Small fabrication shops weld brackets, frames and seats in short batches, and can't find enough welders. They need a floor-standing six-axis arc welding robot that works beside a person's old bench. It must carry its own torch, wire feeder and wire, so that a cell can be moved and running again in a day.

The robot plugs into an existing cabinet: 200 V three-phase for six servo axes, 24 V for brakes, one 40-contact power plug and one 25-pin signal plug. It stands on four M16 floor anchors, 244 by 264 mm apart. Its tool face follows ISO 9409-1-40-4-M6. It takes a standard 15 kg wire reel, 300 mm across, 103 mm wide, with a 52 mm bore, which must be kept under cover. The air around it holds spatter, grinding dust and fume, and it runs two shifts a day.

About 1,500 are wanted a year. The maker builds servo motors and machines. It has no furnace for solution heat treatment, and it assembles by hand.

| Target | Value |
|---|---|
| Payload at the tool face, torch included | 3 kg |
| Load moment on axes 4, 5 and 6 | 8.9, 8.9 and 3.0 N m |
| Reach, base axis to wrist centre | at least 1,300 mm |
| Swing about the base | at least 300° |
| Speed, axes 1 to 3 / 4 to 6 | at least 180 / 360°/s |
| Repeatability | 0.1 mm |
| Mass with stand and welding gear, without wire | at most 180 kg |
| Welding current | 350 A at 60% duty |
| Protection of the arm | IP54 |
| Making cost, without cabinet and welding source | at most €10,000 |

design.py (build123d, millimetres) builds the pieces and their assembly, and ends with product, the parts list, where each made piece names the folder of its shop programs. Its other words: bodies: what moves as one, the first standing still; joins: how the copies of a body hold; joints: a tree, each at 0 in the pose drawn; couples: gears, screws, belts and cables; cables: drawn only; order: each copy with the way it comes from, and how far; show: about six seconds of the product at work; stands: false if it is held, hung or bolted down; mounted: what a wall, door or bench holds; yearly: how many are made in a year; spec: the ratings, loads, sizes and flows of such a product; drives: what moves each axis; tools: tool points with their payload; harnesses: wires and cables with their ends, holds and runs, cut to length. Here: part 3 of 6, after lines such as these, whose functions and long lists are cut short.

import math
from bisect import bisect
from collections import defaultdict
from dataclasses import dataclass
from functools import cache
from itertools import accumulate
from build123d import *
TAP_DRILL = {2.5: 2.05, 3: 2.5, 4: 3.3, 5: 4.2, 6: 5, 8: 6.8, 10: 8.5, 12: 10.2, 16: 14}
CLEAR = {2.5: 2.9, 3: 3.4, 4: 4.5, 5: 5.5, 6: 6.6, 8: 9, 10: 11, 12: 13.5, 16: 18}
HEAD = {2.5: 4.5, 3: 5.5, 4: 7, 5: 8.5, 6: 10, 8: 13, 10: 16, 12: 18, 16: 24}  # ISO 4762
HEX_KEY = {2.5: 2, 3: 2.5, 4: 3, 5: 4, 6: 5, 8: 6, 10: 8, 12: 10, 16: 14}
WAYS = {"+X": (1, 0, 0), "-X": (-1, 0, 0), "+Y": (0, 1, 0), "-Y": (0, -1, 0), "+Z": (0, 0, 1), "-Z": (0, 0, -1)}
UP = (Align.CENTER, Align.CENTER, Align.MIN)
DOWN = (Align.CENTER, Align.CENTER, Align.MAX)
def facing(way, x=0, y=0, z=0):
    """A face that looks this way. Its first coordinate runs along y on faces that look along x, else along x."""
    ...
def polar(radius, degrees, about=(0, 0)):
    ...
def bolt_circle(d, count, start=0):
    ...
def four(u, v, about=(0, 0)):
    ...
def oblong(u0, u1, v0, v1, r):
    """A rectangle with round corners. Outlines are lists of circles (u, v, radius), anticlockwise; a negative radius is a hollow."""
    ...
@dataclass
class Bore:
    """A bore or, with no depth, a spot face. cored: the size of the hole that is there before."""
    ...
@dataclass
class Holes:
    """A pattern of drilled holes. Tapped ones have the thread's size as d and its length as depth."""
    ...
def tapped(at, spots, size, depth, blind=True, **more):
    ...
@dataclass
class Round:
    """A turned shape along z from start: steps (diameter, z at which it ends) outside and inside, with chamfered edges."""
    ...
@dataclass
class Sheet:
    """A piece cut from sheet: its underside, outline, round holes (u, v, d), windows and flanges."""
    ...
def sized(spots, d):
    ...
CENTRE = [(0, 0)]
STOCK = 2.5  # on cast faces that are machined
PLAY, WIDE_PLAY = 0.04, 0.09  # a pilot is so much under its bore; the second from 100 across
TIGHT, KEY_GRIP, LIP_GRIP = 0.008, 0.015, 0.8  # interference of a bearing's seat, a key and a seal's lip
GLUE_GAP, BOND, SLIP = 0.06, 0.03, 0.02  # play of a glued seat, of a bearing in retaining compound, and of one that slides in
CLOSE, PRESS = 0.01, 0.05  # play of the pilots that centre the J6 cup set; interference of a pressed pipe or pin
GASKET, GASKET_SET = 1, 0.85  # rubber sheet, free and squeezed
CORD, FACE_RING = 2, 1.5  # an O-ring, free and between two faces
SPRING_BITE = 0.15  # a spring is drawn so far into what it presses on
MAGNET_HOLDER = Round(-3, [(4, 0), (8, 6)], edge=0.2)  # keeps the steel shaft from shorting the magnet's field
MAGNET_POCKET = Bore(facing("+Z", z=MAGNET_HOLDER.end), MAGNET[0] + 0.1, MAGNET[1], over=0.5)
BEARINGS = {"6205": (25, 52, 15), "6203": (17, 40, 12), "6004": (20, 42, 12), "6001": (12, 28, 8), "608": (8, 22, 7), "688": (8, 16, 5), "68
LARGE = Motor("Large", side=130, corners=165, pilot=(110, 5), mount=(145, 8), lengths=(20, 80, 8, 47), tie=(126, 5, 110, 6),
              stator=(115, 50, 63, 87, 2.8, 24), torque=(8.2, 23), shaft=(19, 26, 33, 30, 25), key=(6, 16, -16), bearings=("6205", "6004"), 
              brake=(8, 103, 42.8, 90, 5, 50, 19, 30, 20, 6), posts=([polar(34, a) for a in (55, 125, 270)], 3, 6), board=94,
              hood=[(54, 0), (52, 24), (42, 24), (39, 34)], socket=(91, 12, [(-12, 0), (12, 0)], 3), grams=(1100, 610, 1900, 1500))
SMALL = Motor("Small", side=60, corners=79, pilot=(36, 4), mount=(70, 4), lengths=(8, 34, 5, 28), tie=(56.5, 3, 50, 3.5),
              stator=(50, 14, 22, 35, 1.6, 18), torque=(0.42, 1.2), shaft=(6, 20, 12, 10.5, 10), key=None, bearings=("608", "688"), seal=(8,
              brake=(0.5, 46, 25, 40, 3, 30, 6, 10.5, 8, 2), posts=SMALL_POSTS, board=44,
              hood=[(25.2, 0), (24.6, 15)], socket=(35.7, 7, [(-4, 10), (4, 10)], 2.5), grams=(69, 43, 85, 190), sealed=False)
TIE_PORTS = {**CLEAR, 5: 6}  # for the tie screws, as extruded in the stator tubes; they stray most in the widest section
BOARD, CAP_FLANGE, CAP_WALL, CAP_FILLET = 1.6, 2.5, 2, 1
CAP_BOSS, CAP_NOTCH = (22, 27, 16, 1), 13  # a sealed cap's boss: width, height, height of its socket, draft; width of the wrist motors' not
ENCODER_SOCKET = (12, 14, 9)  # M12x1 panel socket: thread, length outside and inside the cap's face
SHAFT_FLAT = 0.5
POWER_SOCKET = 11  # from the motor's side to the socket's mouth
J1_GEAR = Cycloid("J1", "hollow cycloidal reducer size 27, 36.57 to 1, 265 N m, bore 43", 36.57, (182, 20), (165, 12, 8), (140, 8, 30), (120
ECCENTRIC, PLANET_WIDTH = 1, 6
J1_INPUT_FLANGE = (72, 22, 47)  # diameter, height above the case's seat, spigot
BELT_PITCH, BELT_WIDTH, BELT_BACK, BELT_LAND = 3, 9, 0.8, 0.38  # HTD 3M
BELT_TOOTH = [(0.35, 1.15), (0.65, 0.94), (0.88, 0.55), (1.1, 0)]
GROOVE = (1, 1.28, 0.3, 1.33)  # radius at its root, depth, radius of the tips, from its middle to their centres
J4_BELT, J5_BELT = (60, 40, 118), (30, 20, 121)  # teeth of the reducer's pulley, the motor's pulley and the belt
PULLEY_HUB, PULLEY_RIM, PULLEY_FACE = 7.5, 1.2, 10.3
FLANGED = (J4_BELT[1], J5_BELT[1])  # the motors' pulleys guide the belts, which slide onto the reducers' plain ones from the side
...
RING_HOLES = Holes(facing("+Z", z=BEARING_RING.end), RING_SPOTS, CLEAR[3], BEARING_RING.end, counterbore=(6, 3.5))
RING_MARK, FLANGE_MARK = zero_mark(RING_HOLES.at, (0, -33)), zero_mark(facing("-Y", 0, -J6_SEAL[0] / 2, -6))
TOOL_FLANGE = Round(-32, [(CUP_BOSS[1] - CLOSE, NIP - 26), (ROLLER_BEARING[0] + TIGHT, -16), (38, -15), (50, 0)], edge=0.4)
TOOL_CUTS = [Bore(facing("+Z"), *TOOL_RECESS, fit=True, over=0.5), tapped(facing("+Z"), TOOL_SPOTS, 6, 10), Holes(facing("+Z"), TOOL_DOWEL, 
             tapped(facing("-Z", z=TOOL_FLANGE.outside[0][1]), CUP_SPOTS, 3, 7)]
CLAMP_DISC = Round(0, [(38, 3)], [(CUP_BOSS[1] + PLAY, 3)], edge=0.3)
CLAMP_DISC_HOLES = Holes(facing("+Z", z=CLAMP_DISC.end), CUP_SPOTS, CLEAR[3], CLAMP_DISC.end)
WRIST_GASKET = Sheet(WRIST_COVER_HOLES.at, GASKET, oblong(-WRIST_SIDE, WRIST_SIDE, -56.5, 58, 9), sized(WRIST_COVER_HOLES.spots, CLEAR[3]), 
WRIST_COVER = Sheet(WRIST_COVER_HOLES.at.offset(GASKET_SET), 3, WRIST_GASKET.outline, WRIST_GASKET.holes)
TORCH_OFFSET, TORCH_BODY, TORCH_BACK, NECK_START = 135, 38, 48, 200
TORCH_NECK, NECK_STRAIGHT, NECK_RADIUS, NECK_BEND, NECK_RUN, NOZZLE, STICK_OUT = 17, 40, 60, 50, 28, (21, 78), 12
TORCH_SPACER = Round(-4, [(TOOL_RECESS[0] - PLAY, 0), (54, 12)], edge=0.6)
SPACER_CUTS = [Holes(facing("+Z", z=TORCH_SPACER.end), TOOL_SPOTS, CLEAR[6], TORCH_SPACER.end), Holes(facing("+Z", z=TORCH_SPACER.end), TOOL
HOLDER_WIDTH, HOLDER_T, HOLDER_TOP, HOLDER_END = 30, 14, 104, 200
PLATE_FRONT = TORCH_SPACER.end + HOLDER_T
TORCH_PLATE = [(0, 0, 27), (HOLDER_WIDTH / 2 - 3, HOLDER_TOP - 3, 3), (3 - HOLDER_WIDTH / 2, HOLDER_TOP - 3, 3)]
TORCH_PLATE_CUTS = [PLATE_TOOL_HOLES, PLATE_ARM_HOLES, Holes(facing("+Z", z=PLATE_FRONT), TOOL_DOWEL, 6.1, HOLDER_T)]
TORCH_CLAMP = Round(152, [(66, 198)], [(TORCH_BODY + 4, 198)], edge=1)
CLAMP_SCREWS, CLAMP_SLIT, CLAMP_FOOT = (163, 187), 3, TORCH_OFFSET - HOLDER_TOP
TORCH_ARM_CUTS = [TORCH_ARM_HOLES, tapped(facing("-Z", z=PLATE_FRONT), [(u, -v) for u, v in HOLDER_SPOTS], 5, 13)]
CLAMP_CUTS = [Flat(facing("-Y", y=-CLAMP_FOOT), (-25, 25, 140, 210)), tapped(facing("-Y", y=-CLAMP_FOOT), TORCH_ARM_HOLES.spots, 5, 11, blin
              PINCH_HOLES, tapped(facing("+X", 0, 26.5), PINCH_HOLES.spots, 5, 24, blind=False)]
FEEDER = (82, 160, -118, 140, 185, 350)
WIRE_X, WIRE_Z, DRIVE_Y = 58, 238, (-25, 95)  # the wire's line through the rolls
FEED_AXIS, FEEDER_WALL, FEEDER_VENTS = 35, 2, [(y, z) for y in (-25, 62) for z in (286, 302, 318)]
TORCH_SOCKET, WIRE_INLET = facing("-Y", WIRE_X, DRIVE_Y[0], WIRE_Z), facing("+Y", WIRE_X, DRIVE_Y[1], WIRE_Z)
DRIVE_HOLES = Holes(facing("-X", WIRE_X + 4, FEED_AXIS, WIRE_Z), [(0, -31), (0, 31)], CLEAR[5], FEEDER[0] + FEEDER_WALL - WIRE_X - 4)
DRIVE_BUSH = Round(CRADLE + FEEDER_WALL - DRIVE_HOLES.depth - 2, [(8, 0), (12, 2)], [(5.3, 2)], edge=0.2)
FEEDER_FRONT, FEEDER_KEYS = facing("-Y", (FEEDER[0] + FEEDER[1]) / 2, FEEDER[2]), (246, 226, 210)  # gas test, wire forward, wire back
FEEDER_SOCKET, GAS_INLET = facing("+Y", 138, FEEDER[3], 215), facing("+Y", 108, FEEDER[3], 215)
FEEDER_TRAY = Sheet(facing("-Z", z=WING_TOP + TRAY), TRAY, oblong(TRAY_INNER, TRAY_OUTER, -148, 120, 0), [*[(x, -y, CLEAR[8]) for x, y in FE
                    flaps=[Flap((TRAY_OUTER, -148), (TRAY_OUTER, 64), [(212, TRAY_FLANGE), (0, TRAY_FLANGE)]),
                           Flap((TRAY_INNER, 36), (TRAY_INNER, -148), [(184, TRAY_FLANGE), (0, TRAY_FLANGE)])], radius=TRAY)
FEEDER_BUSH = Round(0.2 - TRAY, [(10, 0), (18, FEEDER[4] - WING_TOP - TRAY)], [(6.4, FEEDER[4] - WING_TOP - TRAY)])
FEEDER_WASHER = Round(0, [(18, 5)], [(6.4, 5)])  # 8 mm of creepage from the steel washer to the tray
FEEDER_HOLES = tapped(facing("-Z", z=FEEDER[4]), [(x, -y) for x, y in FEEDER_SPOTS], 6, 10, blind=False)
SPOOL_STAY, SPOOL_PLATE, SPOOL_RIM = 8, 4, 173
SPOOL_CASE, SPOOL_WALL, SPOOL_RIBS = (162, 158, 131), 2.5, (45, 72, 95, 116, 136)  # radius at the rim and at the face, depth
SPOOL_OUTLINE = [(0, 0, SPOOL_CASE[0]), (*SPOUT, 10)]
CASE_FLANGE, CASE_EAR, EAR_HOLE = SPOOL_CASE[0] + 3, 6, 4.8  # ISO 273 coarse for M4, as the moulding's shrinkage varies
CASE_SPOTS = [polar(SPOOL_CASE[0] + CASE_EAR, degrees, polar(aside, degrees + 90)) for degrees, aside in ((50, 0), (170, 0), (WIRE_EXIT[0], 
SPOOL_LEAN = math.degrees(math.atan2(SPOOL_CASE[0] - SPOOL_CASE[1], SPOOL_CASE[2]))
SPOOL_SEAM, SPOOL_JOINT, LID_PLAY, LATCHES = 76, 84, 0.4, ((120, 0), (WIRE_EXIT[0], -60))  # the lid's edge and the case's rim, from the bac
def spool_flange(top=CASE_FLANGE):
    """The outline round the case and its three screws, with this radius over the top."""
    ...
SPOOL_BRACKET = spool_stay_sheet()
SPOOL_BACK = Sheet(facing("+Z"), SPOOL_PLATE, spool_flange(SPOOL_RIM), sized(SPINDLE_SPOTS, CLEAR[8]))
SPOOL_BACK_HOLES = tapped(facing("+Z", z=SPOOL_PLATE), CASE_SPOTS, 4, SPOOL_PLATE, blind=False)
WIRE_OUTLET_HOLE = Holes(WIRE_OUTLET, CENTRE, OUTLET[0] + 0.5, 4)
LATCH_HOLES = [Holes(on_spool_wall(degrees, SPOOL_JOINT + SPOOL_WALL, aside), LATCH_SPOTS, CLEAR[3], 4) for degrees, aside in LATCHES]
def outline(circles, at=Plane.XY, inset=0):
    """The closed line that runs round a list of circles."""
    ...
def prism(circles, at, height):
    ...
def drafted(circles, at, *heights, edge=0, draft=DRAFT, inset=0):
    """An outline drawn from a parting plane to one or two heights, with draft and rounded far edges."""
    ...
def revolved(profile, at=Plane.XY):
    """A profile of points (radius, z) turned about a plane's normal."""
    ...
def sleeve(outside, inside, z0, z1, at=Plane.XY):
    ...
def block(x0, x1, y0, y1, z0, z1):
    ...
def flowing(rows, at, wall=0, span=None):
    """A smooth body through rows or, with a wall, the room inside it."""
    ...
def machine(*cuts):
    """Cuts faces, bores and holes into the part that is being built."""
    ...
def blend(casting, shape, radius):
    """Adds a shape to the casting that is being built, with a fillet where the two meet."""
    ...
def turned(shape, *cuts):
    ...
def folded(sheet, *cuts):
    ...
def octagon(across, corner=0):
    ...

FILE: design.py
# ---------------------------------------------------------------- elbow


@cache
def elbow_outside():
    parting, back = facing("+X", ELBOW_PARTING), facing("-Y", y=ELBOW_BACK + 10)
    with BuildPart() as elbow:
        drum, wing = (prism(shape, back, 70) & drafted(oblong(front, ELBOW_BACK + 5, 0, 220, 5), parting, -70, 180, draft=1) for shape, front in ((DRUM, ELBOW_FRONT - 4.5), (WING, WING_FRONT - 3)))
        add(drum)
        blend(elbow, wing, 6)
        add(drafted(NECK, parting, NECK_X - STOCK - ELBOW_PARTING, J3_MOTOR_X + STOCK - ELBOW_PARTING, edge=2))
        add(drafted(oblong(-104, -76, -70, STOCK + 1 - ABUTMENT, 3), facing("-X", NECK_X + 5), 5 + J3_PAD[2]))  # abutment for J3's lower pad
        web = [(J3_MOTOR_X, [(-108, 40), (-94, -8), (-74, -22), (-74, 40)]), (55, [(-98, 44), (-96, 36), (-76, 35), (-76, 44)])]
        add(Solid.make_loft([Wire.make_polygon([(x, y, z) for y, z in corners]) for x, corners in web], ruled=True))  # gusset in front of the J3 motor
        add(revolved([(0, -70), (38, -70), (36, ELBOW_PARTING), (37, -10), (0, -10)], facing("+X")), mode=Mode.SUBTRACT)
    return elbow.part


def elbow_core():
    return sleeve(J4_BODY[0] - 6, 0, -60, 12, J4_FRONT)


def make_elbow_housing():
    with BuildPart() as elbow:
        add(elbow_outside())
        add(elbow_core(), mode=Mode.SUBTRACT)
        machine(*ELBOW_CUTS, ELBOW_MARK)
    return elbow.part


def make_j4_seal_plate():
    return turned(SEAL_PLATE, SEAL_PLATE_HOLES, SEAL_PLATE_MARK)


def make_j4_hub():
    return turned(J4_HUB, *J4_HUB_CUTS)


def make_guard_tube():
    return turned(GUARD_TUBE)


def pulley_teeth(teeth, phase=0):
    """The outline of an HTD 3M pulley: round grooves between rounded tips."""
    (root, depth, tip, aside), outside = GROOVE, pitch_radius(teeth) - BELT_LAND
    half = math.degrees(math.asin(aside / (outside - tip)))
    groove = ((outside - tip, -half, tip), (outside - depth + root, 0, -root), (outside - tip, half, tip))
    return [(*polar(r, 360 * (k + phase) / teeth + degrees), size) for k in range(teeth) for r, degrees, size in groove]


def make_j4_pulley():
    with BuildPart() as pulley:
        add(turned(J4_PULLEY, J4_PULLEY_HOLES))
        add(prism(pulley_teeth(J4_BELT[0]), Plane.XY.offset(J4_PULLEY.start - 1), J4_PULLEY.end - J4_PULLEY.start + 2), mode=Mode.INTERSECT)
    return pulley.part


def belt_case_casting():
    parting = facing("+Z", z=-1.5)
    with BuildPart() as case:
        add(drafted(BELT_CASE, parting, BELT_CASE_DEPTH + 3))
        add(drafted(BELT_ROOM, parting, BELT_CASE_ROOM + 1.5, edge=1.5, draft=2), mode=Mode.SUBTRACT)
    return case.part


def make_j4_belt_case():
    with BuildPart() as case:
        add(belt_case_casting())
        machine(*BELT_CASE_CUTS)
    return case.part


def make_j4_case_gasket():
    return folded(BELT_CASE_GASKET)


def make_j4_belt_lid():
    return folded(BELT_LID)


def make_j4_lid_gasket():
    return folded(BELT_LID_GASKET)


def make_motor_plate(m):
    return folded(MOTOR_PLATES[m], MOTOR_PLATE_HOLES[m])


def make_harness_stay():
    return folded(ELBOW_STAY, STAY_CLIP)


# ---------------------------------------------------------------- forearm and wrist


@cache
def forearm_outside():
    neck = FOREARM_ROOT - FOREARM_FLANGE[1]
    with BuildPart() as forearm:
        add(drafted(CABLE_SIDE, facing("+X"), CABLE_FACE + STOCK, draft=1))
        add(drafted(BELT_SIDE, facing("+X"), BELT_FACE - STOCK, draft=1))
        add(flowing(NECK_ROWS, Plane.YZ))
        add(revolved([(0, neck - 8), (TUBE / 2 - 2, neck - 8), (TUBE / 2 + 2, neck), (FOREARM_FLANGE[0] / 2, neck), (FOREARM_FLANGE[0] / 2, FOREARM_ROOT + STOCK), (0, FOREARM_ROOT + STOCK)], facing("+Y")))
    return forearm.part


def fork_gap():
    return prism(oblong(-FORK, FORK, -100, FORK_DEPTH, 5), facing("+Z", z=-70), 140)


@cache
def forearm_room():
    start, end, half = MOTOR_BAY
    with BuildPart() as room:
        add(flowing(NECK_ROWS, Plane.YZ, TUBE_WALL, (190, FOREARM_ROOT - 11)))
        add(sleeve(FOREARM_PILOT - 6, 0, FOREARM_ROOT - 20, FOREARM_ROOT + 10, facing("+Y")))
        add(prism(oblong(start, end, -half, half, 6), facing("+X", -FORK - 1), FORK + CABLE_FACE))
        add(prism(oblong(end - 20, 285.5, -26, 26, 5), facing("+X"), CABLE_FACE))
        add(drafted(CABLE_WELL, facing("+X", CABLE_FACE + STOCK + 1), CABLE_FLOOR - CABLE_FACE - STOCK + 0.6, draft=2))
        add(drafted([(0, 0, 11)], BAY_CLIP.at.offset(-34), 34 + STOCK), mode=Mode.SUBTRACT)  # boss for the harness clip
    return room.part


def make_forearm():
    with BuildPart() as forearm:
        add(forearm_outside())
        add(fork_gap(), mode=Mode.SUBTRACT)
        add(forearm_room(), mode=Mode.SUBTRACT)
        machine(*FOREARM_CUTS, BAY_CLIP, *FOREARM_MARKS)
    return forearm.part


def make_cable_cover():
    return folded(CABLE_COVER)


def make_cable_gasket():
    return folded(CABLE_GASKET)


def make_belt_gasket():
    return folded(BELT_GASKET)


BELT_COVER_DRILLING = Holes(facing("+Z", z=BELT_COVER_WALL), BELT_COVER_HOLES.spots, CLEAR[3], BELT_COVER_WALL)


def belt_cover_casting():
    with BuildPart() as cover:
        add(drafted(BELT_SIDE, Plane.XY, BELT_COVER_WALL, draft=3))
        blend(cover, drafted(BELT_HUMP, Plane.XY, BELT_COVER_DEPTH, edge=6.5, draft=4), 1)
        add(drafted(BELT_HUMP, Plane.XY, BELT_COVER_DEPTH - BELT_COVER_WALL, edge=3.5, draft=4, inset=BELT_COVER_WALL), mode=Mode.SUBTRACT)
    return cover.part


def make_belt_cover():
    with BuildPart() as cover:
        add(belt_cover_casting())
        machine(BELT_COVER_DRILLING)
    return cover.part


def wrist_loft(rows):
    return Solid.make_loft([outline([(half - top, z1 - top, top), (top - half, z1 - top, top), (low - half, z0 + low, low), (half - low, z0 + low, low)], facing("-Y", y=y))
                            for y, half, z0, z1, low, top in rows], ruled=True)


def wrist_casting():
    with BuildPart() as wrist:
        add(wrist_loft(WRIST_ROWS))
        add(drafted([(0, 0, 30)], J6_FRONT, ROLLER_SEAT + STOCK, draft=3))
        add(wrist_loft(WRIST_ROOM), mode=Mode.SUBTRACT)
        add(drafted([(0, 0, 23)], J6_FRONT.offset(ROLLER_SEAT + STOCK), -28, draft=3), mode=Mode.SUBTRACT)
    return wrist.part


def make_wrist_housing():
    with BuildPart() as wrist:
        add(wrist_casting())
        add(sleeve(100, WRIST_SPIGOT.outside[0][0], 0, 10, J6_FRONT), mode=Mode.SUBTRACT)  # front face and the spigot that clamps the bearing
        machine(*WRIST_CUTS, SPLINE_HOLES)
    return wrist.part


def make_wrist_cover():
    return folded(WRIST_COVER)


def make_wrist_gasket():
    return folded(WRIST_GASKET)


def make_j5_pivot():
    return turned(PIVOT, PIVOT_HOLES)

def make_j6_bearing_ring():
    return turned(BEARING_RING, RING_HOLES, RING_MARK)


def make_tool_flange():
    return turned(TOOL_FLANGE, *TOOL_CUTS, FLANGE_MARK)


def make_j6_clamp_disc():
    return turned(CLAMP_DISC, CLAMP_DISC_HOLES)


# ---------------------------------------------------------------- made pieces of the motors


def flange_shape(m):
    nose, (_, outer, width) = -m.pilot[1], m.front
    throat = [(m.front[0] + 3, m.seal_end - m.seal[2]), (m.seal[1], m.flange_end - width)] if m.seal else [(outer - 6, m.flange_end - width)]
    return Round(nose, [(m.pilot[0] - m.play, 0), (m.corners, m.flange_end), (m.bore - m.play, m.stack_start)],
                 [*throat, (outer + BOND, m.flange_end), (m.stator[0] - 2 * m.stator[4], m.stack_start)], edge=0.3)


def tie_holes(m):
    return Holes(facing("-Z"), [(u, -v) for u, v in m.ties], CLEAR[m.tie[1]], m.flange_end, counterbore=(HEAD[m.tie[1]] + 0.5, m.tie[3]))


def flange_cuts(m):
    size = m.mount[1]
    return [tie_holes(m), Holes(facing("-Z"), m.mounts, CLEAR[size], m.flange_end) if m.key else tapped(facing("-Z"), m.mounts, size, m.flange_end, blind=False)]


def make_motor_flange(m):
    with BuildPart() as flange:
        add(turned(flange_shape(m), *flange_cuts(m)))
        Box(m.side, m.side, 100, mode=Mode.INTERSECT)
    return flange.part


def socket_face(m):
    return facing("+Y", y=m.side / 2, z=m.socket[0])


def stator_tube_cuts(m):
    wall = (m.side - m.bore) / 2 + 2.5
    return [Bore(facing("+Z", z=m.shield_start), m.bore, m.lengths[1] + 1.5, fit=True, cored=m.stator[0] - 1, over=0.5), Holes(socket_face(m), CENTRE, m.socket[1], wall),
            tapped(socket_face(m), m.socket[2], m.socket[3], wall, blind=False)]


def brake_tube_cuts(m):
    size = m.tie[1]
    return [tapped(facing(way, z=z), [(u, WAYS[way][2] * v) for u, v in m.ties], size, size + 6, blind=False, cored=True) for way, z in (("+Z", m.body_end), ("-Z", m.shield_end))]


def motor_tube(m, z0, z1, bore, port, cuts):
    with BuildPart() as tube:
        with BuildSketch(Plane.XY.offset(z0)):
            RegularPolygon(m.side / 2, 8, major_radius=False, rotation=22.5)
            Circle(bore / 2, mode=Mode.SUBTRACT)
            with Locations(*m.ties):
                Circle(port / 2, mode=Mode.SUBTRACT)
        extrude(amount=z1 - z0)
        machine(*cuts)
    return tube.part


def make_stator_tube(m):
    return motor_tube(m, m.flange_end, m.shield_start, m.stator[0] - 1, TIE_PORTS[m.tie[1]], stator_tube_cuts(m))


def make_brake_tube(m):
    return motor_tube(m, m.shield_end, m.body_end, m.stator[0] + 0.4, TAP_DRILL[m.tie[1]], brake_tube_cuts(m))


def shield_shape(m):
    """The rear end shield; its back is the brake's friction face."""
    spigot, (_, outer, width) = m.shield_start - 2, m.rear
    boss = [(outer + 10, spigot)] if m.rear_z < spigot else []
    return Round(min(m.rear_z, spigot), [*boss, (m.bore - m.play, m.shield_start), (math.floor(m.side * 1.07), m.shield_end), (m.bore - m.play, m.brake_start)],
                 [(outer + SLIP, m.rear_z + width + m.spring[3]), (outer - 3, m.brake_start)], edge=0.3)


def shield_cuts(m):
    back, thick = facing("+Z", z=m.brake_start), m.brake_start - m.shield_start + 2
    return [Holes(facing("+Z", z=m.shield_end), m.ties, CLEAR[m.tie[1]], m.lengths[2]), tapped(back, m.brake_bolts, m.brake[4], thick, blind=False),
            Holes(back, [(0, m.lead_radius)], m.tie[1] * 2 - 1, thick)]


def make_end_shield(m):
    with BuildPart() as shield:
        add(turned(shield_shape(m), *shield_cuts(m)))
        add(prism(octagon(m.side), Plane.XY, m.body_end), mode=Mode.INTERSECT)
    return shield.part


def shaft_shape(m):
    out, length, collar, seat, shoulder = m.shaft
    return Round(-length, [(out - 0.02, -m.pilot[1] - 0.5), (m.front[0] + TIGHT, m.flange_end), (collar, m.stack_start), (seat - GLUE_GAP, m.stack_end + 1), (shoulder, m.rear_z),
                           (m.rear[0] + TIGHT, m.rear_z + m.rear[2]), (m.brake[6] - 0.02, m.shaft_end)], edge=0.3)


def keys_of(m):
    """Each key of a motor's shaft: the shaft's diameter there, width, length and z."""
    return [(m.brake[6], *m.brake_key)] + ([(m.shaft[0], *m.key)] if m.key else [])


def key_floor(d, width, z):
    return Plane((0, d / 2 - 0.6 * width, z), x_dir=(0, 0, 1), z_dir=(0, 1, 0))


def hub_keyway(d, width, z0, z1):
    return block(-width / 2, width / 2, 0, d / 2 + 0.4 * width + 0.3, z0, z1)


def holder_pocket(m):
    return Bore(facing("+Z", z=m.shaft_end), MAGNET_HOLDER.outside[0][0] + 0.1, 0.5 - MAGNET_HOLDER.start, over=0.5)


def make_magnet_holder():
    return turned(MAGNET_HOLDER, MAGNET_POCKET)


def make_motor_shaft(m):
    with BuildPart() as shaft:
        add(turned(shaft_shape(m), holder_pocket(m)))
        for d, width, length, z in keys_of(m):
            with BuildSketch(key_floor(d, width, z)):
                SlotOverall(length, width - KEY_GRIP)
            extrude(amount=width, mode=Mode.SUBTRACT)
        if not m.key:  # a flat for the set screw
            add(block(-3, 3, m.shaft[0] / 2 - SHAFT_FLAT, m.shaft[0], -m.shaft[1], -m.flat_start), mode=Mode.SUBTRACT)
    return shaft.part


def cap_socket(m):
    """The hole for the encoder's socket in the boss of a sealed cap."""
    *_, high, lean = CAP_BOSS
    return Holes(Plane(Pos(0, m.hood[0][0] + CAP_WALL) * Rot(lean, 0, 0) * facing("+Y", z=high).location), CENTRE, ENCODER_SOCKET[0] + 0.2, CAP_WALL)


def cap_outline(m):
    (root, _), _, *crown = m.hood
    return octagon(m.side - 2, 8) if crown else [circle for u, v in m.ties for circle in ((u, v, m.tie[1] + 0.8), (0, 0, root + (4 if m.sealed else 1)))]


def cap_gasket(m):
    return Sheet(facing("+Z"), GASKET, cap_outline(m), [(0, 0, m.stator[0] + 0.4), *sized(m.ties, CLEAR[m.tie[1]])])


def make_cap_gasket(m):
    return folded(cap_gasket(m))


def cap_hood(m, wall=0):
    """The cap's outside above its flange or, with a wall, the room in it."""
    (root, _), (shoulder, high), *crown = m.hood
    with BuildPart() as hood:
        add(drafted(octagon(2 * root, 14) if crown else [(0, 0, root)], Plane.XY, high - wall, edge=3 - wall, draft=math.degrees(math.atan2(root - shoulder, high)), inset=wall))
        if crown:
            blend(hood, drafted([(0, 0, crown[0][0] - wall)], Plane.XY.offset(high - 3), crown[1][1] - high + 3 - wall, edge=3 - wall, draft=10), CAP_FILLET + wall)
        if m.sealed:
            wide, tall, _, lean = CAP_BOSS
            add(drafted(oblong(-wide / 2, wide / 2, root - 22, root + CAP_WALL, 3), Plane.XY, tall - wall, edge=2.4 - wall, draft=lean, inset=wall))
    return hood.part


def encoder_cap_moulding(m):
    with BuildPart() as cap:
        add([drafted(cap_outline(m), Plane.XY, CAP_FLANGE), cap_hood(m)])
        if m is LARGE:  # the smaller caps' screws stand close to the hood
            fillet(cap.faces().filter_by_position(Axis.Z, CAP_FLANGE - 0.1, CAP_FLANGE + 0.1)[0].inner_wires()[0].edges(), CAP_FILLET)
        add(cap_hood(m, CAP_WALL), mode=Mode.SUBTRACT)
        if not m.sealed:
            half, tall = CAP_NOTCH / 2, m.board_z + BOARD + 5.5 - m.body_end
            with BuildSketch(Plane.XZ.offset(6 - m.hood[1][0])):
                Polygon((-half - 0.4, 0), (half + 0.4, 0), (half, tall), (-half, tall), align=None)
            extrude(amount=-30, mode=Mode.SUBTRACT)
        with Locations(*m.ties):
            Cylinder(CLEAR[m.tie[1]] / 2, CAP_FLANGE, align=UP, mode=Mode.SUBTRACT)
    return cap.part


def make_encoder_cap(m):
    with BuildPart() as cap:
        add(encoder_cap_moulding(m))
        if m.sealed:
            machine(cap_socket(m))
    return cap.part


def make_encoder_board(m):
    with BuildPart() as board:
        with BuildSketch():
            Circle(m.board / 2)
            with Locations(*m.posts[0]):
                Circle(m.posts[1] / 2 + 0.1, mode=Mode.SUBTRACT)
        extrude(amount=BOARD)
    return board.part


# ---------------------------------------------------------------- made pieces of the welding outfit


def make_torch_spacer():
    return turned(TORCH_SPACER, *SPACER_CUTS)


def make_torch_plate():
    with BuildPart() as plate:
        add(prism(TORCH_PLATE, Plane.XY.offset(TORCH_SPACER.end), HOLDER_T))
        machine(*TORCH_PLATE_CUTS)
    return plate.part


def make_torch_arm():
    with BuildPart() as arm:
        with Locations((0, HOLDER_TOP - HOLDER_T / 2, PLATE_FRONT)):
            Box(HOLDER_WIDTH, HOLDER_T, HOLDER_END - PLATE_FRONT, align=UP)
        machine(*TORCH_ARM_CUTS)
    return arm.part


def make_torch_clamp():
    with BuildPart() as clamp:
        add(turned(TORCH_CLAMP, *CLAMP_CUTS))
        add(block(-CLAMP_SLIT / 2, CLAMP_SLIT / 2, 0, 40, TORCH_CLAMP.start, TORCH_CLAMP.end), mode=Mode.SUBTRACT)
    return clamp.part


def make_feeder_tray():
    return folded(FEEDER_TRAY)


def make_feeder_bush():
    return turned(FEEDER_BUSH)


def make_insulating_washer():
    return turned(FEEDER_WASHER)


def make_spool_bracket():
    return folded(SPOOL_BRACKET)


def make_spool_back():
    return folded(SPOOL_BACK, SPOOL_BACK_HOLES)


def spool_cone(circles, z0, z1, inset=0, edge=0):
    """A stretch of the taper that case and lid share."""
    return drafted(circles, Plane.XY.offset(z0), z1 - z0, edge=edge, draft=SPOOL_LEAN, inset=inset + (z0 - SPOOL_PLATE) * math.tan(math.radians(SPOOL_LEAN)))


def spool_case_room():
    return spool_cone(SPOOL_OUTLINE, SPOOL_PLATE, SPOOL_JOINT, SPOOL_WALL)


def spool_case_moulding():
    with BuildPart() as case:
        add([drafted(spool_flange(), Plane.XY.offset(SPOOL_PLATE), SPOOL_WALL), spool_cone(SPOOL_OUTLINE, SPOOL_PLATE, SPOOL_JOINT)])
        add(spool_case_room(), mode=Mode.SUBTRACT)
        with Locations(*[(u, v, SPOOL_PLATE) for u, v in CASE_SPOTS]):
            Cylinder(EAR_HOLE / 2, SPOOL_WALL, align=UP, mode=Mode.SUBTRACT)
    return case.part


def make_spool_case():
    with BuildPart() as case:
        add(spool_case_moulding())
        machine(WIRE_OUTLET_HOLE, *LATCH_HOLES)
    return case.part


def make_spool_lid():
    drum, face = [(0, 0, SPOOL_CASE[0])], SPOOL_PLATE + SPOOL_CASE[2]
    with BuildPart() as lid:
        add([spool_cone(SPOOL_OUTLINE, SPOOL_SEAM, SPOOL_JOINT + SPOOL_WALL, -LID_PLAY - SPOOL_WALL), spool_cone(drum, SPOOL_JOINT, face, edge=8)])
        add(spool_cone(SPOOL_OUTLINE, SPOOL_SEAM, SPOOL_JOINT, -LID_PLAY), mode=Mode.SUBTRACT)
        add(spool_cone(drum, SPOOL_SEAM, face - SPOOL_WALL, SPOOL_WALL, 8 - SPOOL_WALL), mode=Mode.SUBTRACT)
        for r in SPOOL_RIBS:  # beads that stiffen the face
            for level, mode in ((face, Mode.ADD), (face - SPOOL_WALL, Mode.SUBTRACT)):
                add(revolved([(r - 5, level), (r + 5, level), (r + 2, level + 2.2), (r - 2, level + 2.2)]), mode=mode)
    return lid.part


# ---------------------------------------------------------------- standard parts

NUTS = {3: (5.5, 2.4), 5: (8, 4.7), 16: (24, 14.8)}  # ISO 4032: across flats, height
BOLT_HEADS = {8: (13, 5.3), 16: (24, 10)}  # ISO 4017
WASHERS = {3: (3.2, 7, 0.5), 4: (4.3, 9, 0.8), 6: (6.4, 12, 1.6), 8: (8.4, 16, 1.6), 10: (10.5, 20, 2), 16: (17, 30, 3)}  # ISO 7089


def hexagon(across, z0, z1, at=Plane.XY):
    return prism(sized(bolt_circle(across / math.cos(math.pi / 6), 6), 0), at.offset(z0), z1 - z0)


def rod(d, a, b):
    a, b = Vector(a), Vector(b)
    return Solid.make_cylinder(d / 2, (b - a).length, Plane(a, z_dir=b - a))


def rods(d, spots, z0, z1):
    return [rod(d, (u, v, z0), (u, v, z1)) for u, v in spots]


def barrel(d, length, pins, at):
    """The shell of a round socket with a ring of pins and one in the middle."""
    return [sleeve(d, d - 2, 0, length, at), *(at * pin for pin in rods(1, CENTRE + bolt_circle(d / 2, pins), 0, length - 1.5))]


def make_screw(size, length):
    with BuildPart() as screw:
        add(turned(Round(-length, [(size, 0), (HEAD[size], size)], edge=0.08 * size)))
        add(hexagon(HEX_KEY[size], 0.45 * size, size), mode=Mode.SUBTRACT)
    return screw.part


def make_countersunk_screw(size, length):
    with BuildPart() as screw:
        add(revolved([(0, -length), (size / 2, -length), (size / 2, -0.62 * size), (1.12 * size, 0), (0, 0)]))
        add(hexagon(0.625 * size, -0.45 * size, 0), mode=Mode.SUBTRACT)
    return screw.part


def make_set_screw(size, length):
    with BuildPart() as screw:
        add(turned(Round(-length, [(size, 0)], edge=0.1 * size)))
        add(hexagon(size / 2, -0.4 * length, 0), mode=Mode.SUBTRACT)
    return screw.part


def make_bolt(size, length):
    with BuildPart() as bolt:
        Cylinder(size / 2, length, align=DOWN)
        add(hexagon(BOLT_HEADS[size][0], 0, BOLT_HEADS[size][1]))
    return bolt.part


def make_nut(size):
    across, height = NUTS[size]
    with BuildPart() as nut:
        add(turned(Round(0, [(1.16 * across, height)], edge=0.07 * across)))
        add(hexagon(across, 0, height), mode=Mode.INTERSECT)
        Hole(size / 2)
    return nut.part


def make_ring(bore, outside, height):
    with BuildPart() as ring:
        add(sleeve(outside, bore, 0, height))
    return ring.part


def make_dowel(d, length):
    return turned(Round(0, [(d, length)], edge=0.1 * d))


def make_key(width, length):
    with BuildPart() as key:
        with BuildSketch():
            SlotOverall(length, width)
        extrude(amount=width)
    return key.part


def make_inner_ring(name):
    bore, outside, width = BEARINGS[name]
    return make_ring(bore, bore + 0.32 * (outside - bore), width)


def make_outer_ring(name):
    bore, outside, width = BEARINGS[name]
    split = bore + 0.32 * (outside - bore) + 0.1
    with BuildPart() as ring:
        add(turned(Round(0, [(outside, width)], [(split, width)], edge=0.3)))
        add([sleeve(outside - 0.25 * (outside - bore), 0, z, z + 0.4) for z in (0, width - 0.4)], mode=Mode.SUBTRACT)  # its shields
    return ring.part


def make_o_ring(bore):
    with BuildPart() as ring:
        Torus((bore + CORD) / 2, CORD / 2)
    return ring.part


def make_shaft_seal(shaft, outside, width):
    lip = (shaft - LIP_GRIP) / 2
    room = outside / 2 + 0.15 - lip
    shape = [(0.93, 0), (1, 0.1), (1, 0.9), (0.93, 1), (0.74, 1), (0.72, 0.28), (0.35, 0.28), (0.4, 0.6), (0.38, 0.92), (0.23, 0.95), (0, 0.72), (0.2, 0.28), (0.22, 0)]
    with BuildPart() as seal:
        add(revolved([(lip + a * room, b * width) for a, b in shape]))
    return seal.part


def make_grommet():
    hole, wall, lip, height, bore = GROMMET
    return turned(Round(-wall - height, [(lip, -wall), (hole, 0), (lip, height)], [(bore, height)], edge=0.8))


def make_stop_pad(size):
    with BuildPart() as pad:
        Box(*size, align=UP)
    return pad.part


def make_bearing_spring(m):
    """A wave washer, which bears on a bearing's outer ring."""
    outside, inside, thick, fitted, *_ = m.spring
    rise, ramp = fitted - thick + 2 * SPRING_BITE, inside / 4
    under = [(-outside, 0), (-ramp, 0), (ramp, rise), (outside, rise)]
    with BuildPart() as spring:
        add(prism(sized(under + [(u, z + thick) for u, z in under[::-1]], 0), facing("+X"), outside))
        add(prism(sized([(0, 0), polar(outside, -30), polar(outside, 30)], 0), Plane.XY.offset(-1), fitted + 2), mode=Mode.INTERSECT)
        mirror(about=Plane.XZ.rotated((0, 0, 30)))
        add([Rot(0, 0, degrees) * spring.part for degrees in (120, 240)])
        add(sleeve(outside, inside, -1, fitted + 1), mode=Mode.INTERSECT)
    return spring.part


def make_grease_nipple():
    with BuildPart() as nipple:
        add(revolved([(0, -5.5), (3, -5.5), (3, 4), (2.3, 5.5), (3.25, 8), (2.2, 10), (0, 10)]))
        add(hexagon(7, 0, 3))
    return nipple.part


def make_grease_plug():
    with BuildPart() as plug:
        add(turned(Round(-5.5, [(6, 0), (10, 3)])))
        add(hexagon(3, 0, 3), mode=Mode.SUBTRACT)
    return plug.part


def make_tie_mount():
    side, high = TIE_MOUNT
    with BuildPart() as mount:
        add([prism(oblong(-side / 2, side / 2, -side / 2, side / 2, 2), Plane.XY, 1.2), block(-3, 3, -4.5, 4.5, 0, high)])
        add(block(-3, 3, -2.6, 2.6, 1.2, high - 1.2), mode=Mode.SUBTRACT)
    return mount.part


def clip_axis(bundle):
    return facing("+Y", -CLIPS[bundle][1], 0, clip_height(bundle))


def make_clip_band(bundle):
    wide, reach, thread = CLIPS[bundle]
    with BuildPart() as band:
        add(sleeve(2 * clip_height(bundle), 0, -wide / 2, wide / 2, clip_axis(bundle)))
        add(prism([(0, 0, wide / 2), (-reach, wide / 2, 0), (-reach, -wide / 2, 0)], Plane.XY, 2 * CLIP_BAND))
        add(sleeve(bundle + 2 * CLIP_LINER, 0, -wide, wide, clip_axis(bundle)), mode=Mode.SUBTRACT)
        Cylinder(thread / 2 + 0.2, 2 * CLIP_BAND, align=UP, mode=Mode.SUBTRACT)
    return band.part


def make_clip_liner(bundle):
    with BuildPart() as liner:
        add(sleeve(bundle + 2 * CLIP_LINER, bundle, -CLIPS[bundle][0] / 2 - 1, CLIPS[bundle][0] / 2 + 1, clip_axis(bundle)))
    return liner.part


# ---------------------------------------------------------------- bought parts of the motors


def stator_slots(m, inset, z0, z1):
    outside, _, _, bore, rim, count = m.stator
    half = 0.28 * math.pi * bore / count - inset
    return [Rot(0, 0, 360 * k / count) * block(bore / 2 + 1 + inset, outside / 2 - rim - 1.2 - inset, -half, half, z0, z1) for k in range(count)]


def contacts(m):
    """Where the leads of the three phases, then those of the brake, meet the pins of the power socket."""
    z, pitch = m.socket[0], m.lead_pitch
    return [(k * pitch, m.lead_radius - 3, z - pitch / 2) for k in (-1, 0, 1)] + [(k * pitch / 2, m.lead_radius, z + pitch / 2) for k in (-1, 1)]


def make_stator_stack(m):
    with BuildPart() as stack:
        add(sleeve(m.stator[0], m.stator[3], m.stack_start, m.stack_end))
        add(stator_slots(m, 0, m.stack_start, m.stack_end), mode=Mode.SUBTRACT)
    return stack.part


def make_windings(m):
    outside, inside, lead = m.stator[0] - 2 * m.stator[4] - 1, m.stator[3] + 1, 0.7 * m.lead_pitch
    with BuildPart() as windings:
        add(stator_slots(m, 0.1, m.stack_start - 1, m.stack_end + 1))
        for z in (m.stack_start - m.overhang, m.stack_end):
            add(turned(Round(z, [(outside, z + m.overhang)], [(inside, z + m.overhang)], edge=0.6)))
        add([rod(lead, (x, y, m.stack_end + 1), (x, y, z + lead / 2)) for x, y, z in contacts(m)[:3]])
    return windings.part


def make_magnet_rotor(m):
    outside, poles = m.stator[3] - 1.2, m.stator[5] * 2 // 3
    with BuildPart() as rotor:
        add(sleeve(outside, m.shaft[3], m.stack_start, m.stack_end))
        add([Rot(0, 0, 360 * k / poles) * block(0.46 * outside, outside, -0.5, 0.5, m.stack_start, m.stack_end) for k in range(poles)], mode=Mode.SUBTRACT)
    return rotor.part


def brake_posts(m):
    return tapped(facing("+Z", z=m.board_z).rotated((0, 0, 180 * m.sealed)), m.posts[0], m.posts[1], m.posts[2], blind=False)


def brake_holes(m):
    return Holes(facing("+Z", z=m.brake_end), m.brake_bolts, CLEAR[m.brake[4]], m.brake[2])


def brake_disc(m):
    return m.brake[3] - 2 * m.brake[4] - 1, 0.3 * m.brake[8]


def make_brake_body(m):
    lead, armature = 0.7 * m.lead_pitch, m.brake_start + brake_disc(m)[1] + 0.2
    coil = m.brake_end - 8
    with BuildPart() as brake:
        add(sleeve(m.brake[1], m.brake[7] + 2, armature, m.brake_end))
        add(sleeve(m.brake[1] + 2, m.brake[1] - 1, armature + 4, armature + 4.4), mode=Mode.SUBTRACT)  # between armature and magnet
        add([*rods(1.8 * m.brake[4], m.brake_bolts, m.brake_start, armature), *(seat * sleeve(2 * m.posts[1], 0, -m.posts[2], 0) for seat in brake_posts(m).seats())])
        add(block(-m.lead_pitch, m.lead_pitch, m.brake[1] / 2 - 1, m.lead_radius + 0.6 * lead, coil, coil + 3))
        add([rod(lead, (x, y, z - lead / 2), (x, y, coil + 1)) for x, y, z in contacts(m)[3:]])
        machine(brake_holes(m), brake_posts(m))
    return brake.part


def make_brake_rotor(m):
    disc, thick = brake_disc(m)
    start, end = m.brake_start + 0.1, m.brake_start + m.brake[8]
    with BuildPart() as rotor:
        add(turned(Round(start, [(disc, start + thick), (m.brake[7], end)], [(m.brake[6], end)], edge=0.3)))
        add(hub_keyway(m.brake[6], m.brake[9], start, end), mode=Mode.SUBTRACT)
    return rotor.part


def socket_holes(m):
    return Holes(socket_face(m).offset(2), m.socket[2], CLEAR[m.socket[3]], 2)


def make_power_socket(m):
    face, lead, back = socket_face(m), 0.7 * m.lead_pitch, (m.bore - m.side) / 2 + 1
    with BuildPart() as socket:
        if m.sealed:
            add([prism(oblong(-16, 16, -8, 8, 3), face, 2), *barrel(12, POWER_SOCKET, 5, face)])
        else:
            add([prism(oblong(-7, 7, -5.5, 13, 1.5), face, 2), prism(oblong(-6.2, 6.2, -4.7, 4.7, 0.5), face, POWER_SOCKET)])
            add(prism(oblong(-5.1, 5.1, -3.6, 3.6, 0), face.offset(POWER_SOCKET), -6.5), mode=Mode.SUBTRACT)
        add(sleeve(m.socket[1] - 0.4, 0, back, 0, face))
        add([rod(0.8 * lead, (x, y + lead / 2, z), (x, m.side / 2, z)) for x, y, z in contacts(m)])
        machine(socket_holes(m))
    return socket.part


def make_encoder_socket():
    d, outside, inside = ENCODER_SOCKET
    with BuildPart() as socket:
        add(turned(Round(-inside, [(10, -CAP_WALL - 3), (15, -CAP_WALL), (d, 4)], edge=0)))
        add(barrel(d, outside - 4, 7, Plane.XY.offset(4)))
    return socket.part


def make_lock_nut(thread, across, height):
    with BuildPart() as nut:
        add(hexagon(across, 0, height))
        Hole(thread / 2)
    return nut.part


# ---------------------------------------------------------------- reducers and belts


def case_holes(g):
    return Holes(facing("+Z", z=g.flange[1]), g.case_spots, CLEAR[g.case_bolts[2]], g.flange[1])


def ring_pins(g):
    """Circle and diameter of the pins that the discs roll on."""
    return g.body[0] - 18, g.body[0] * 1.25 / (g.lobes + 1)


def main_bearing(g):
    return g.body[0] - 28, g.body[0] - 10, 8


def make_cycloid_case(g):
    (circle, pin), (_, race, width) = ring_pins(g), main_bearing(g)
    with BuildPart() as case:
        add(turned(Round(-g.body[1], [(g.body[0] - PLAY, 0), g.flange, (g.body[0], g.body[2])], [(race, g.disc_start - 0.5), (circle, g.disc_end + 0.5), (race, g.body[2])]), case_holes(g)))
        add(rods(pin, bolt_circle(circle, g.lobes + 1), g.disc_start, g.disc_end))
    return case.part


def make_cycloid_bearing(g):
    bore, outside, width = main_bearing(g)
    with BuildPart() as bearing:
        add(sleeve(outside, bore + 0.1, 0, width))
        add([sleeve(outside - 5, bore + 5, z, z + 1.5) for z in (0, width - 1.5)], mode=Mode.SUBTRACT)
    return bearing.part


def make_cycloid_seal(g):
    return make_shaft_seal(g.output[0] - PLAY, main_bearing(g)[1], 5)


def make_cycloid_carrier(g):
    (race, _, width), journal = main_bearing(g), g.cranks[1]
    with BuildPart() as carrier:
        add(turned(Round(g.disc_end + 0.3, [(race, g.disc_end + width + 0.6), (g.output[0] - PLAY, g.output[1])], [(g.hollow, g.output[1])]), g.output_holes, g.dowel_hole))
        add([sleeve(race, g.hollow, -g.body[1], g.disc_start - 0.3), *rods(journal + 4, g.post_spots, g.disc_start - 1, g.disc_end + 1)])
        add(rods(journal, g.crank_spots, -g.body[1], g.disc_end + 2.5), mode=Mode.SUBTRACT)
    return carrier.part


def make_cycloid_disc(g):
    (circle, pin), thick = ring_pins(g), (g.disc_end - g.disc_start) / 2 - 0.4
    tips = circle - pin - 2 * ECCENTRIC - 0.3
    with BuildPart() as disc:
        add(sleeve(tips, g.hollow + 2 * ECCENTRIC, 0, thick))
        add([*rods(1.2 * pin, bolt_circle(tips + 0.4 * pin, g.lobes), 0, thick), *rods(g.cranks[1] + 6.2, bolt_circle(g.cranks[0], 6), 0, thick)], mode=Mode.SUBTRACT)
    return disc.part


def make_cycloid_crank(g):
    journal, middle, planet = g.cranks[1], (g.disc_start + g.disc_end) / 2, -g.body[1] - 1
    with BuildPart() as crank:
        add(turned(Round(planet - PLANET_WIDTH, [(g.cranks[0] - g.sun - 0.4, planet), (journal, g.disc_end + 2.5)])))
        add([*rods(journal + 6.2, [(ECCENTRIC, 0)], g.disc_start, middle), *rods(journal + 6.2, [(-ECCENTRIC, 0)], middle, g.disc_end)])
    return crank.part


def make_j1_input_gear():
    flange, height, spigot = J1_INPUT_FLANGE
    return turned(Round(-height - 3.5, [(spigot - PLAY, -height), (flange, 6 - height), (J1_GEAR.sun, J1_GEAR.disc_end + 2), (J1_GEAR.hollow - 0.1, 26)], [(43, 26)]), J1_INPUT_HOLES)


def input_screw(m):
    return tapped(facing("+X", m.shaft[0] / 2 + 6.5, 0, m.key[2]), CENTRE, 5, 7.5, blind=False)


def make_input_gear(g, m, seat):
    """The reducer's sun gear as it sits on a motor's shaft; seat: from the motor's face to the reducer's."""
    out, tip, top = m.shaft[0], -m.shaft[1], -m.pilot[1] - 0.5
    with BuildPart() as gear:
        add(turned(Round(g.body[1] - seat - 2, [(g.sun, tip - 2.5), (out + 13, top)]), input_screw(m)))
        add([sleeve(out, 0, tip - 0.5, top), hub_keyway(out, m.key[0], tip - 0.5, top)], mode=Mode.SUBTRACT)
    return gear.part


J4_CASE_HOLES = Holes(facing("+Z", z=J4_FLANGE[1]), J4_CASE_SPOTS, CLEAR[4], J4_FLANGE[1])
J5_CASE_HOLES = Holes(facing("-Z", z=-J5_FLANGE[1]), J5_CASE_SPOTS, CLEAR[3], J5_FLANGE[1])
SPLINE_DRILLING = Holes(facing("+Z", z=SPLINE[1]), SPLINE_SPOTS, 3.5, SPLINE[1])
CUP_HOLES = Holes(facing("-Z", z=SPLINE[1] + CUP_DEPTH - CUP_BOSS[2]), CUP_SPOTS, 3.5, CUP_BOSS[2])
WAVE_SCREW = tapped(facing("-Y", 0, -WAVE_HUB[0] / 2, -WAVE_HUB[1] / 2), CENTRE, 3, 5, blind=False)


def make_j4_reducer_case():
    top = J4_OUTPUT[1] - 3.5
    return turned(Round(-J4_BODY[1], [(J4_BODY[0] - PLAY, 0), J4_FLANGE, (J4_BODY[0], top)], [(J4_SHAFT[0] + 0.2, 2), (J4_OUTPUT[0] + 0.2, top)], edge=0.8), J4_CASE_HOLES)


def make_j4_reducer_output():
    return turned(Round(2.1, [(J4_OUTPUT[0] - PLAY, J4_OUTPUT[1])], [(J4_SHAFT[0] + 0.9, J4_OUTPUT[1])]), J4_OUTPUT_HOLES)


def make_j4_reducer_input():
    top = J4_OUTPUT[1] - 0.5
    return turned(Round(-J4_INPUT[1], [(J4_INPUT[0] - PLAY, -J4_BODY[1] - 0.2), (J4_SHAFT[0], top)], [(J4_SHAFT[1], top)]), J4_INPUT_HOLES)


def make_j5_reducer_case():
    return turned(Round(-J5_FLANGE[1], [(J5_FLANGE[0], 0), (J5_BODY[0] - PLAY, J5_BODY[1])], [(26, -4), (J5_STUB[0] + 0.1, 1), (42, 7.9), (J5_OUTPUT[0] + 0.2, J5_BODY[1])]), J5_CASE_HOLES)


def make_j5_reducer_output():
    return turned(Round(8, [(J5_OUTPUT[0] - PLAY, J5_OUTPUT[1])]), J5_OUTPUT_HOLES)


def make_j5_reducer_input():
    with BuildPart() as generator:
        add(turned(Round(-J5_STUB[1], [(J5_STUB[0] - 0.02, 1.2), (41.5, 7.5)])))
        add(block(-4, 4, J5_STUB[0] / 2 - SHAFT_FLAT, 5, -J5_STUB[1], -5), mode=Mode.SUBTRACT)
    return generator.part


def make_circular_spline():
    return turned(Round(0, [(SPLINE[0] - CLOSE, SPLINE[1])], [(SPLINE_TEETH + 0.1, SPLINE[1])]), SPLINE_DRILLING)


def make_flexspline():
    r, wall, end = SPLINE_TEETH / 2 - 0.12, 0.5, SPLINE[1] + CUP_DEPTH
    boss, bore, thick = CUP_BOSS[0] / 2, CUP_BOSS[1] / 2, CUP_BOSS[2]
    with BuildPart() as cup:
        add(revolved([(bore, end), (boss, end), (boss, end - 0.3), (r - 1.5, end - 0.3), (r, end - 1.8), (r, 0.1), (r - wall, 0.1), (r - wall, end - 2), (r - 1.7, end - 0.8),
                      (boss, end - 0.8), (boss, end - thick), (bore, end - thick)]))
        machine(CUP_HOLES)
    return cup.part


def make_wave_generator():
    with BuildPart() as generator:
        add(turned(Round(-WAVE_HUB[1], [(WAVE_HUB[0], 0.3), (0.95 * SPLINE_TEETH, SPLINE[1])], [(SMALL.shaft[0], SPLINE[1])], edge=0.2), WAVE_SCREW))
        add(sleeve(0.88 * SPLINE_TEETH, 0.76 * SPLINE_TEETH, 0, 2), mode=Mode.SUBTRACT)  # between the races of its thin bearing
    return generator.part


def roller_ring(d, side):
    pitch, half, width = ROLLER_CIRCLE / 2 + 0.1 * side, 0.707 * ROLLER, ROLLER_BEARING[2]
    with BuildPart() as ring:
        add(revolved([(d / 2, 0), (d / 2, width), (pitch, width), (pitch, width / 2 + half), (pitch + half, width / 2), (pitch, width / 2 - half), (pitch, 0)]))
    return ring.part


def pulley_screw(teeth):
    return tapped(facing("+Y", 0, 1 + 0.3 * teeth, PULLEY_HUB / 2), CENTRE, 3, 0.3 * teeth - 1, blind=False)

def make_pulley(teeth, bore, phase=0):
    tips, length = 2 * (pitch_radius(teeth) - BELT_LAND), PULLEY_HUB + PULLEY_FACE + 2 * PULLEY_RIM
    rim = PULLEY_RIM if teeth in FLANGED else 0
    start, end = PULLEY_HUB + rim, length - rim
    steps = [(tips + 4.7, start), (tips - 4, end), (tips + 4.7, length)] if rim else [(tips - 4, length)]
    with BuildPart() as pulley:
        add(prism(pulley_teeth(teeth, phase), Plane.XY.offset(start), end - start))
        Hole(tips / 4)
        add(turned(Round(0, [(2 + 0.6 * teeth, PULLEY_HUB), *steps], [(bore, length)], edge=0.2), pulley_screw(teeth)))
    return pulley.part


def make_belt(first, second, teeth):
    r1, r2, centres = pitch_radius(first), pitch_radius(second), belt_centres(first, second, teeth)
    lean = math.asin((r1 - r2) / centres)
    wrap, run = r1 * (math.pi / 2 + lean), centres * math.cos(lean)

    def along(s, out):
        """The point s along the pitch line from behind the first pulley, and out from it."""
        if s > teeth * BELT_PITCH / 2:
            s -= teeth * BELT_PITCH
        side, s = math.copysign(1, s), abs(s)
        if s < wrap + run:
            x, y = polar(max(s - wrap, 0), -math.degrees(lean), polar(r1 + out, 180 - math.degrees(min(s, wrap) / r1)))
        else:
            x, y = polar(r2 + out, 90 - math.degrees(lean + (s - wrap - run) / r2), (centres, 0))
        return x, side * y, -BELT_WIDTH / 2

    tooth = [(-u, h) for u, h in BELT_TOOTH[::-1]] + BELT_TOOTH
    inside = Wire.make_polygon([along(k * BELT_PITCH + u, -BELT_LAND - h) for k in range(teeth) for u, h in tooth])
    with BuildPart() as belt:
        back = outline([(0, 0, r1 + BELT_BACK), (centres, 0, r2 + BELT_BACK)], Plane.XY.offset(-BELT_WIDTH / 2))
        extrude(Face(back, [inside]), amount=BELT_WIDTH, dir=(0, 0, 1))
    return belt.part


# ---------------------------------------------------------------- bought parts of the connector box


def make_gland():
    thread, bore, across, height, length = GLAND
    with BuildPart() as gland:
        add([turned(Round(-length, [(thread, 0), (across - 3, height)], edge=1)), hexagon(across, 0, 6), hexagon(across, 12, height - 6)])
        Hole(bore / 2)
    return gland.part


def make_signal_socket():
    wide, long, high = D_SUB
    shell, face = [(1.6, 16.9, 2.6), (-1.6, 16.3, 2.6), (-1.6, -16.3, 2.6), (1.6, -16.9, 2.6)], Plane.XY.offset(high)
    with BuildPart() as socket:
        add([prism(oblong(-wide / 2, wide / 2, -long / 2, long / 2, 1), Plane.XY, high), drafted(shell, face, 6, draft=0, inset=-0.4)])
        add([prism(shell, face, 6), *rods(JACK_POST[0], JACK_SPOTS, 0, high)], mode=Mode.SUBTRACT)
        add(rods(1, [(1.42 * (-1) ** k, 1.385 * k) for k in range(-12, 13)], high, high + 5))
    return socket.part


def make_jack_post():
    d, _, length = JACK_POST
    with BuildPart() as post:
        add([hexagon(4.75, 0, 4.8), sleeve(d, 0, -length, 0)])
        add(sleeve(d, 0, 1, 4.8), mode=Mode.SUBTRACT)
    return post.part


INLET_HOLES = Holes(facing("+Z", z=4), POWER_SPOTS, CLEAR[3], 4)
BATTERY_CASE_HOLES = Holes(BATTERY_LID_HOLES.at, BATTERY_SPOTS, CLEAR[3], 7, counterbore=(6.2, 4))
INLET_DEPTH, BATTERY_DEPTH = 16, 47
CELL_SPOTS = four(CELL[0] / 2 + 0.3, CELL[0] / 2 + 0.3)


def make_power_inlet():
    wide, high = (size / 2 - 0.5 for size in POWER_WINDOW)
    with BuildPart() as inlet:
        add([prism(oblong(-21.5, 21.5, -56.5, 56.5, 4), Plane.XY, 4), prism(oblong(-21.5, 21.5, -46.5, 46.5, 4), Plane.XY, 28), prism(oblong(-wide, wide, -high, high, 2), Plane.XY, -INLET_DEPTH)])
        add(prism(oblong(-18, 18, -43, 43, 2), Plane.XY.offset(12), 16), mode=Mode.SUBTRACT)
        add(rods(2.5, [(6 * i - 9, 6 * k - 27) for i in range(4) for k in range(10)], 12, 22))
        machine(INLET_HOLES)
    return inlet.part


def make_battery_case():
    half, top = BATTERY_WINDOW / 2 - 0.3, BATTERY_LID_HOLES.at.origin.Z
    with BuildPart() as case:
        add([prism(oblong(-30, 30, -41, 41, 4), Plane.XY, top), prism(oblong(-half, half, -half, half, 4), Plane.XY, -BATTERY_DEPTH)])
        add(rods(CELL[0] + 0.3, CELL_SPOTS, top - CELL[1], top), mode=Mode.SUBTRACT)
        machine(BATTERY_CASE_HOLES, BATTERY_LID_HOLES)
    return case.part


def make_battery_lid():
    return folded(Sheet(BATTERY_LID_HOLES.at, 3, oblong(-30, 30, -41, 41, 4), sized(BATTERY_LID_SPOTS, CLEAR[4])))


def make_cell():
    return turned(Round(0, [(CELL[0], CELL[1] - 1.5), (7, CELL[1])]))


# ---------------------------------------------------------------- bought parts of the welding outfit

DRIVE_ENDS = ((TORCH_SOCKET, 40, 30), (WIRE_INLET, 16, 40))
BUSH_HOLES = Holes(DRIVE_HOLES.at, DRIVE_HOLES.spots, DRIVE_BUSH.outside[0][0] + 0.1, -DRIVE_BUSH.start)
NECK_KNEE = Pos(0, -NECK_RADIUS, NECK_START + NECK_STRAIGHT)
NOZZLE_SEAT = NECK_KNEE * Rot(NECK_BEND, 0, 0) * Pos(0, NECK_RADIUS, NECK_RUN)


def make_torch_body():
    return turned(Round(TORCH_BACK, [(TORCH_BODY + 2, TORCH_BACK + 25), (TORCH_BODY - 2, TORCH_BACK + 29), (TORCH_BODY, NECK_START), (30, NECK_START + 14)],
                        [(8, NECK_START), (TORCH_NECK, NECK_START + 14)], edge=1))


def make_torch_neck():
    with BuildPart() as neck:
        add(sleeve(TORCH_NECK, 5, NECK_START, NECK_START + NECK_STRAIGHT))
        revolve(neck.faces().sort_by(Axis.Z)[-1], Axis(NECK_KNEE.position, (1, 0, 0)), NECK_BEND)
        add(sleeve(TORCH_NECK, 5, -NECK_RUN, 25, Plane(NOZZLE_SEAT)))
    return neck.part


def make_gas_nozzle():
    r, length = NOZZLE[0] / 2, NOZZLE[1]
    with BuildPart() as nozzle:
        add(revolved([(TORCH_NECK / 2, 0), (r - 1, 0), (r, 2), (r, length - 18), (r - 1.5, length), (r - 3, length), (TORCH_NECK / 2, length - 18)]))
    return nozzle.part


def make_contact_tip():
    return turned(Round(25, [(12, 48), (8, NOZZLE[1] - 2), (1.2, NOZZLE[1] + STICK_OUT)], edge=0.3))


def make_feeder_case():
    x0, x1, y0, y1, z0, z1 = FEEDER
    with BuildPart() as case:
        add(block(*FEEDER))
        fillet(case.edges(), 3)
        with BuildSketch(FEEDER_FRONT):
            with Locations((0, FEEDER_KEYS[0])):
                Circle(6.5)
            for z, turn in zip(FEEDER_KEYS[1:], (90, -90)):
                with Locations((0, z)):
                    RegularPolygon(8, 3, rotation=turn)
        extrude(amount=1.5)
        add(block(x0 + FEEDER_WALL, x1 - FEEDER_WALL, y0 + FEEDER_WALL, y1 - FEEDER_WALL, z0 + FEEDER_HOLES.depth, z1 - FEEDER_WALL), mode=Mode.SUBTRACT)
        add([prism(oblong(y - 38, y + 38, z - 4, z + 4, 3), facing("+X", x1), -FEEDER_WALL) for y, z in FEEDER_VENTS], mode=Mode.SUBTRACT)
        add(sleeve(12, 0, -FEEDER_WALL, 0, facing("-X", x0, FEED_AXIS, WIRE_Z)), mode=Mode.SUBTRACT)
        add([*barrel(17, 14, 7, FEEDER_SOCKET), sleeve(12, 6, 0, 14, GAS_INLET)])
        machine(FEEDER_HOLES, DRIVE_HOLES)
    return case.part
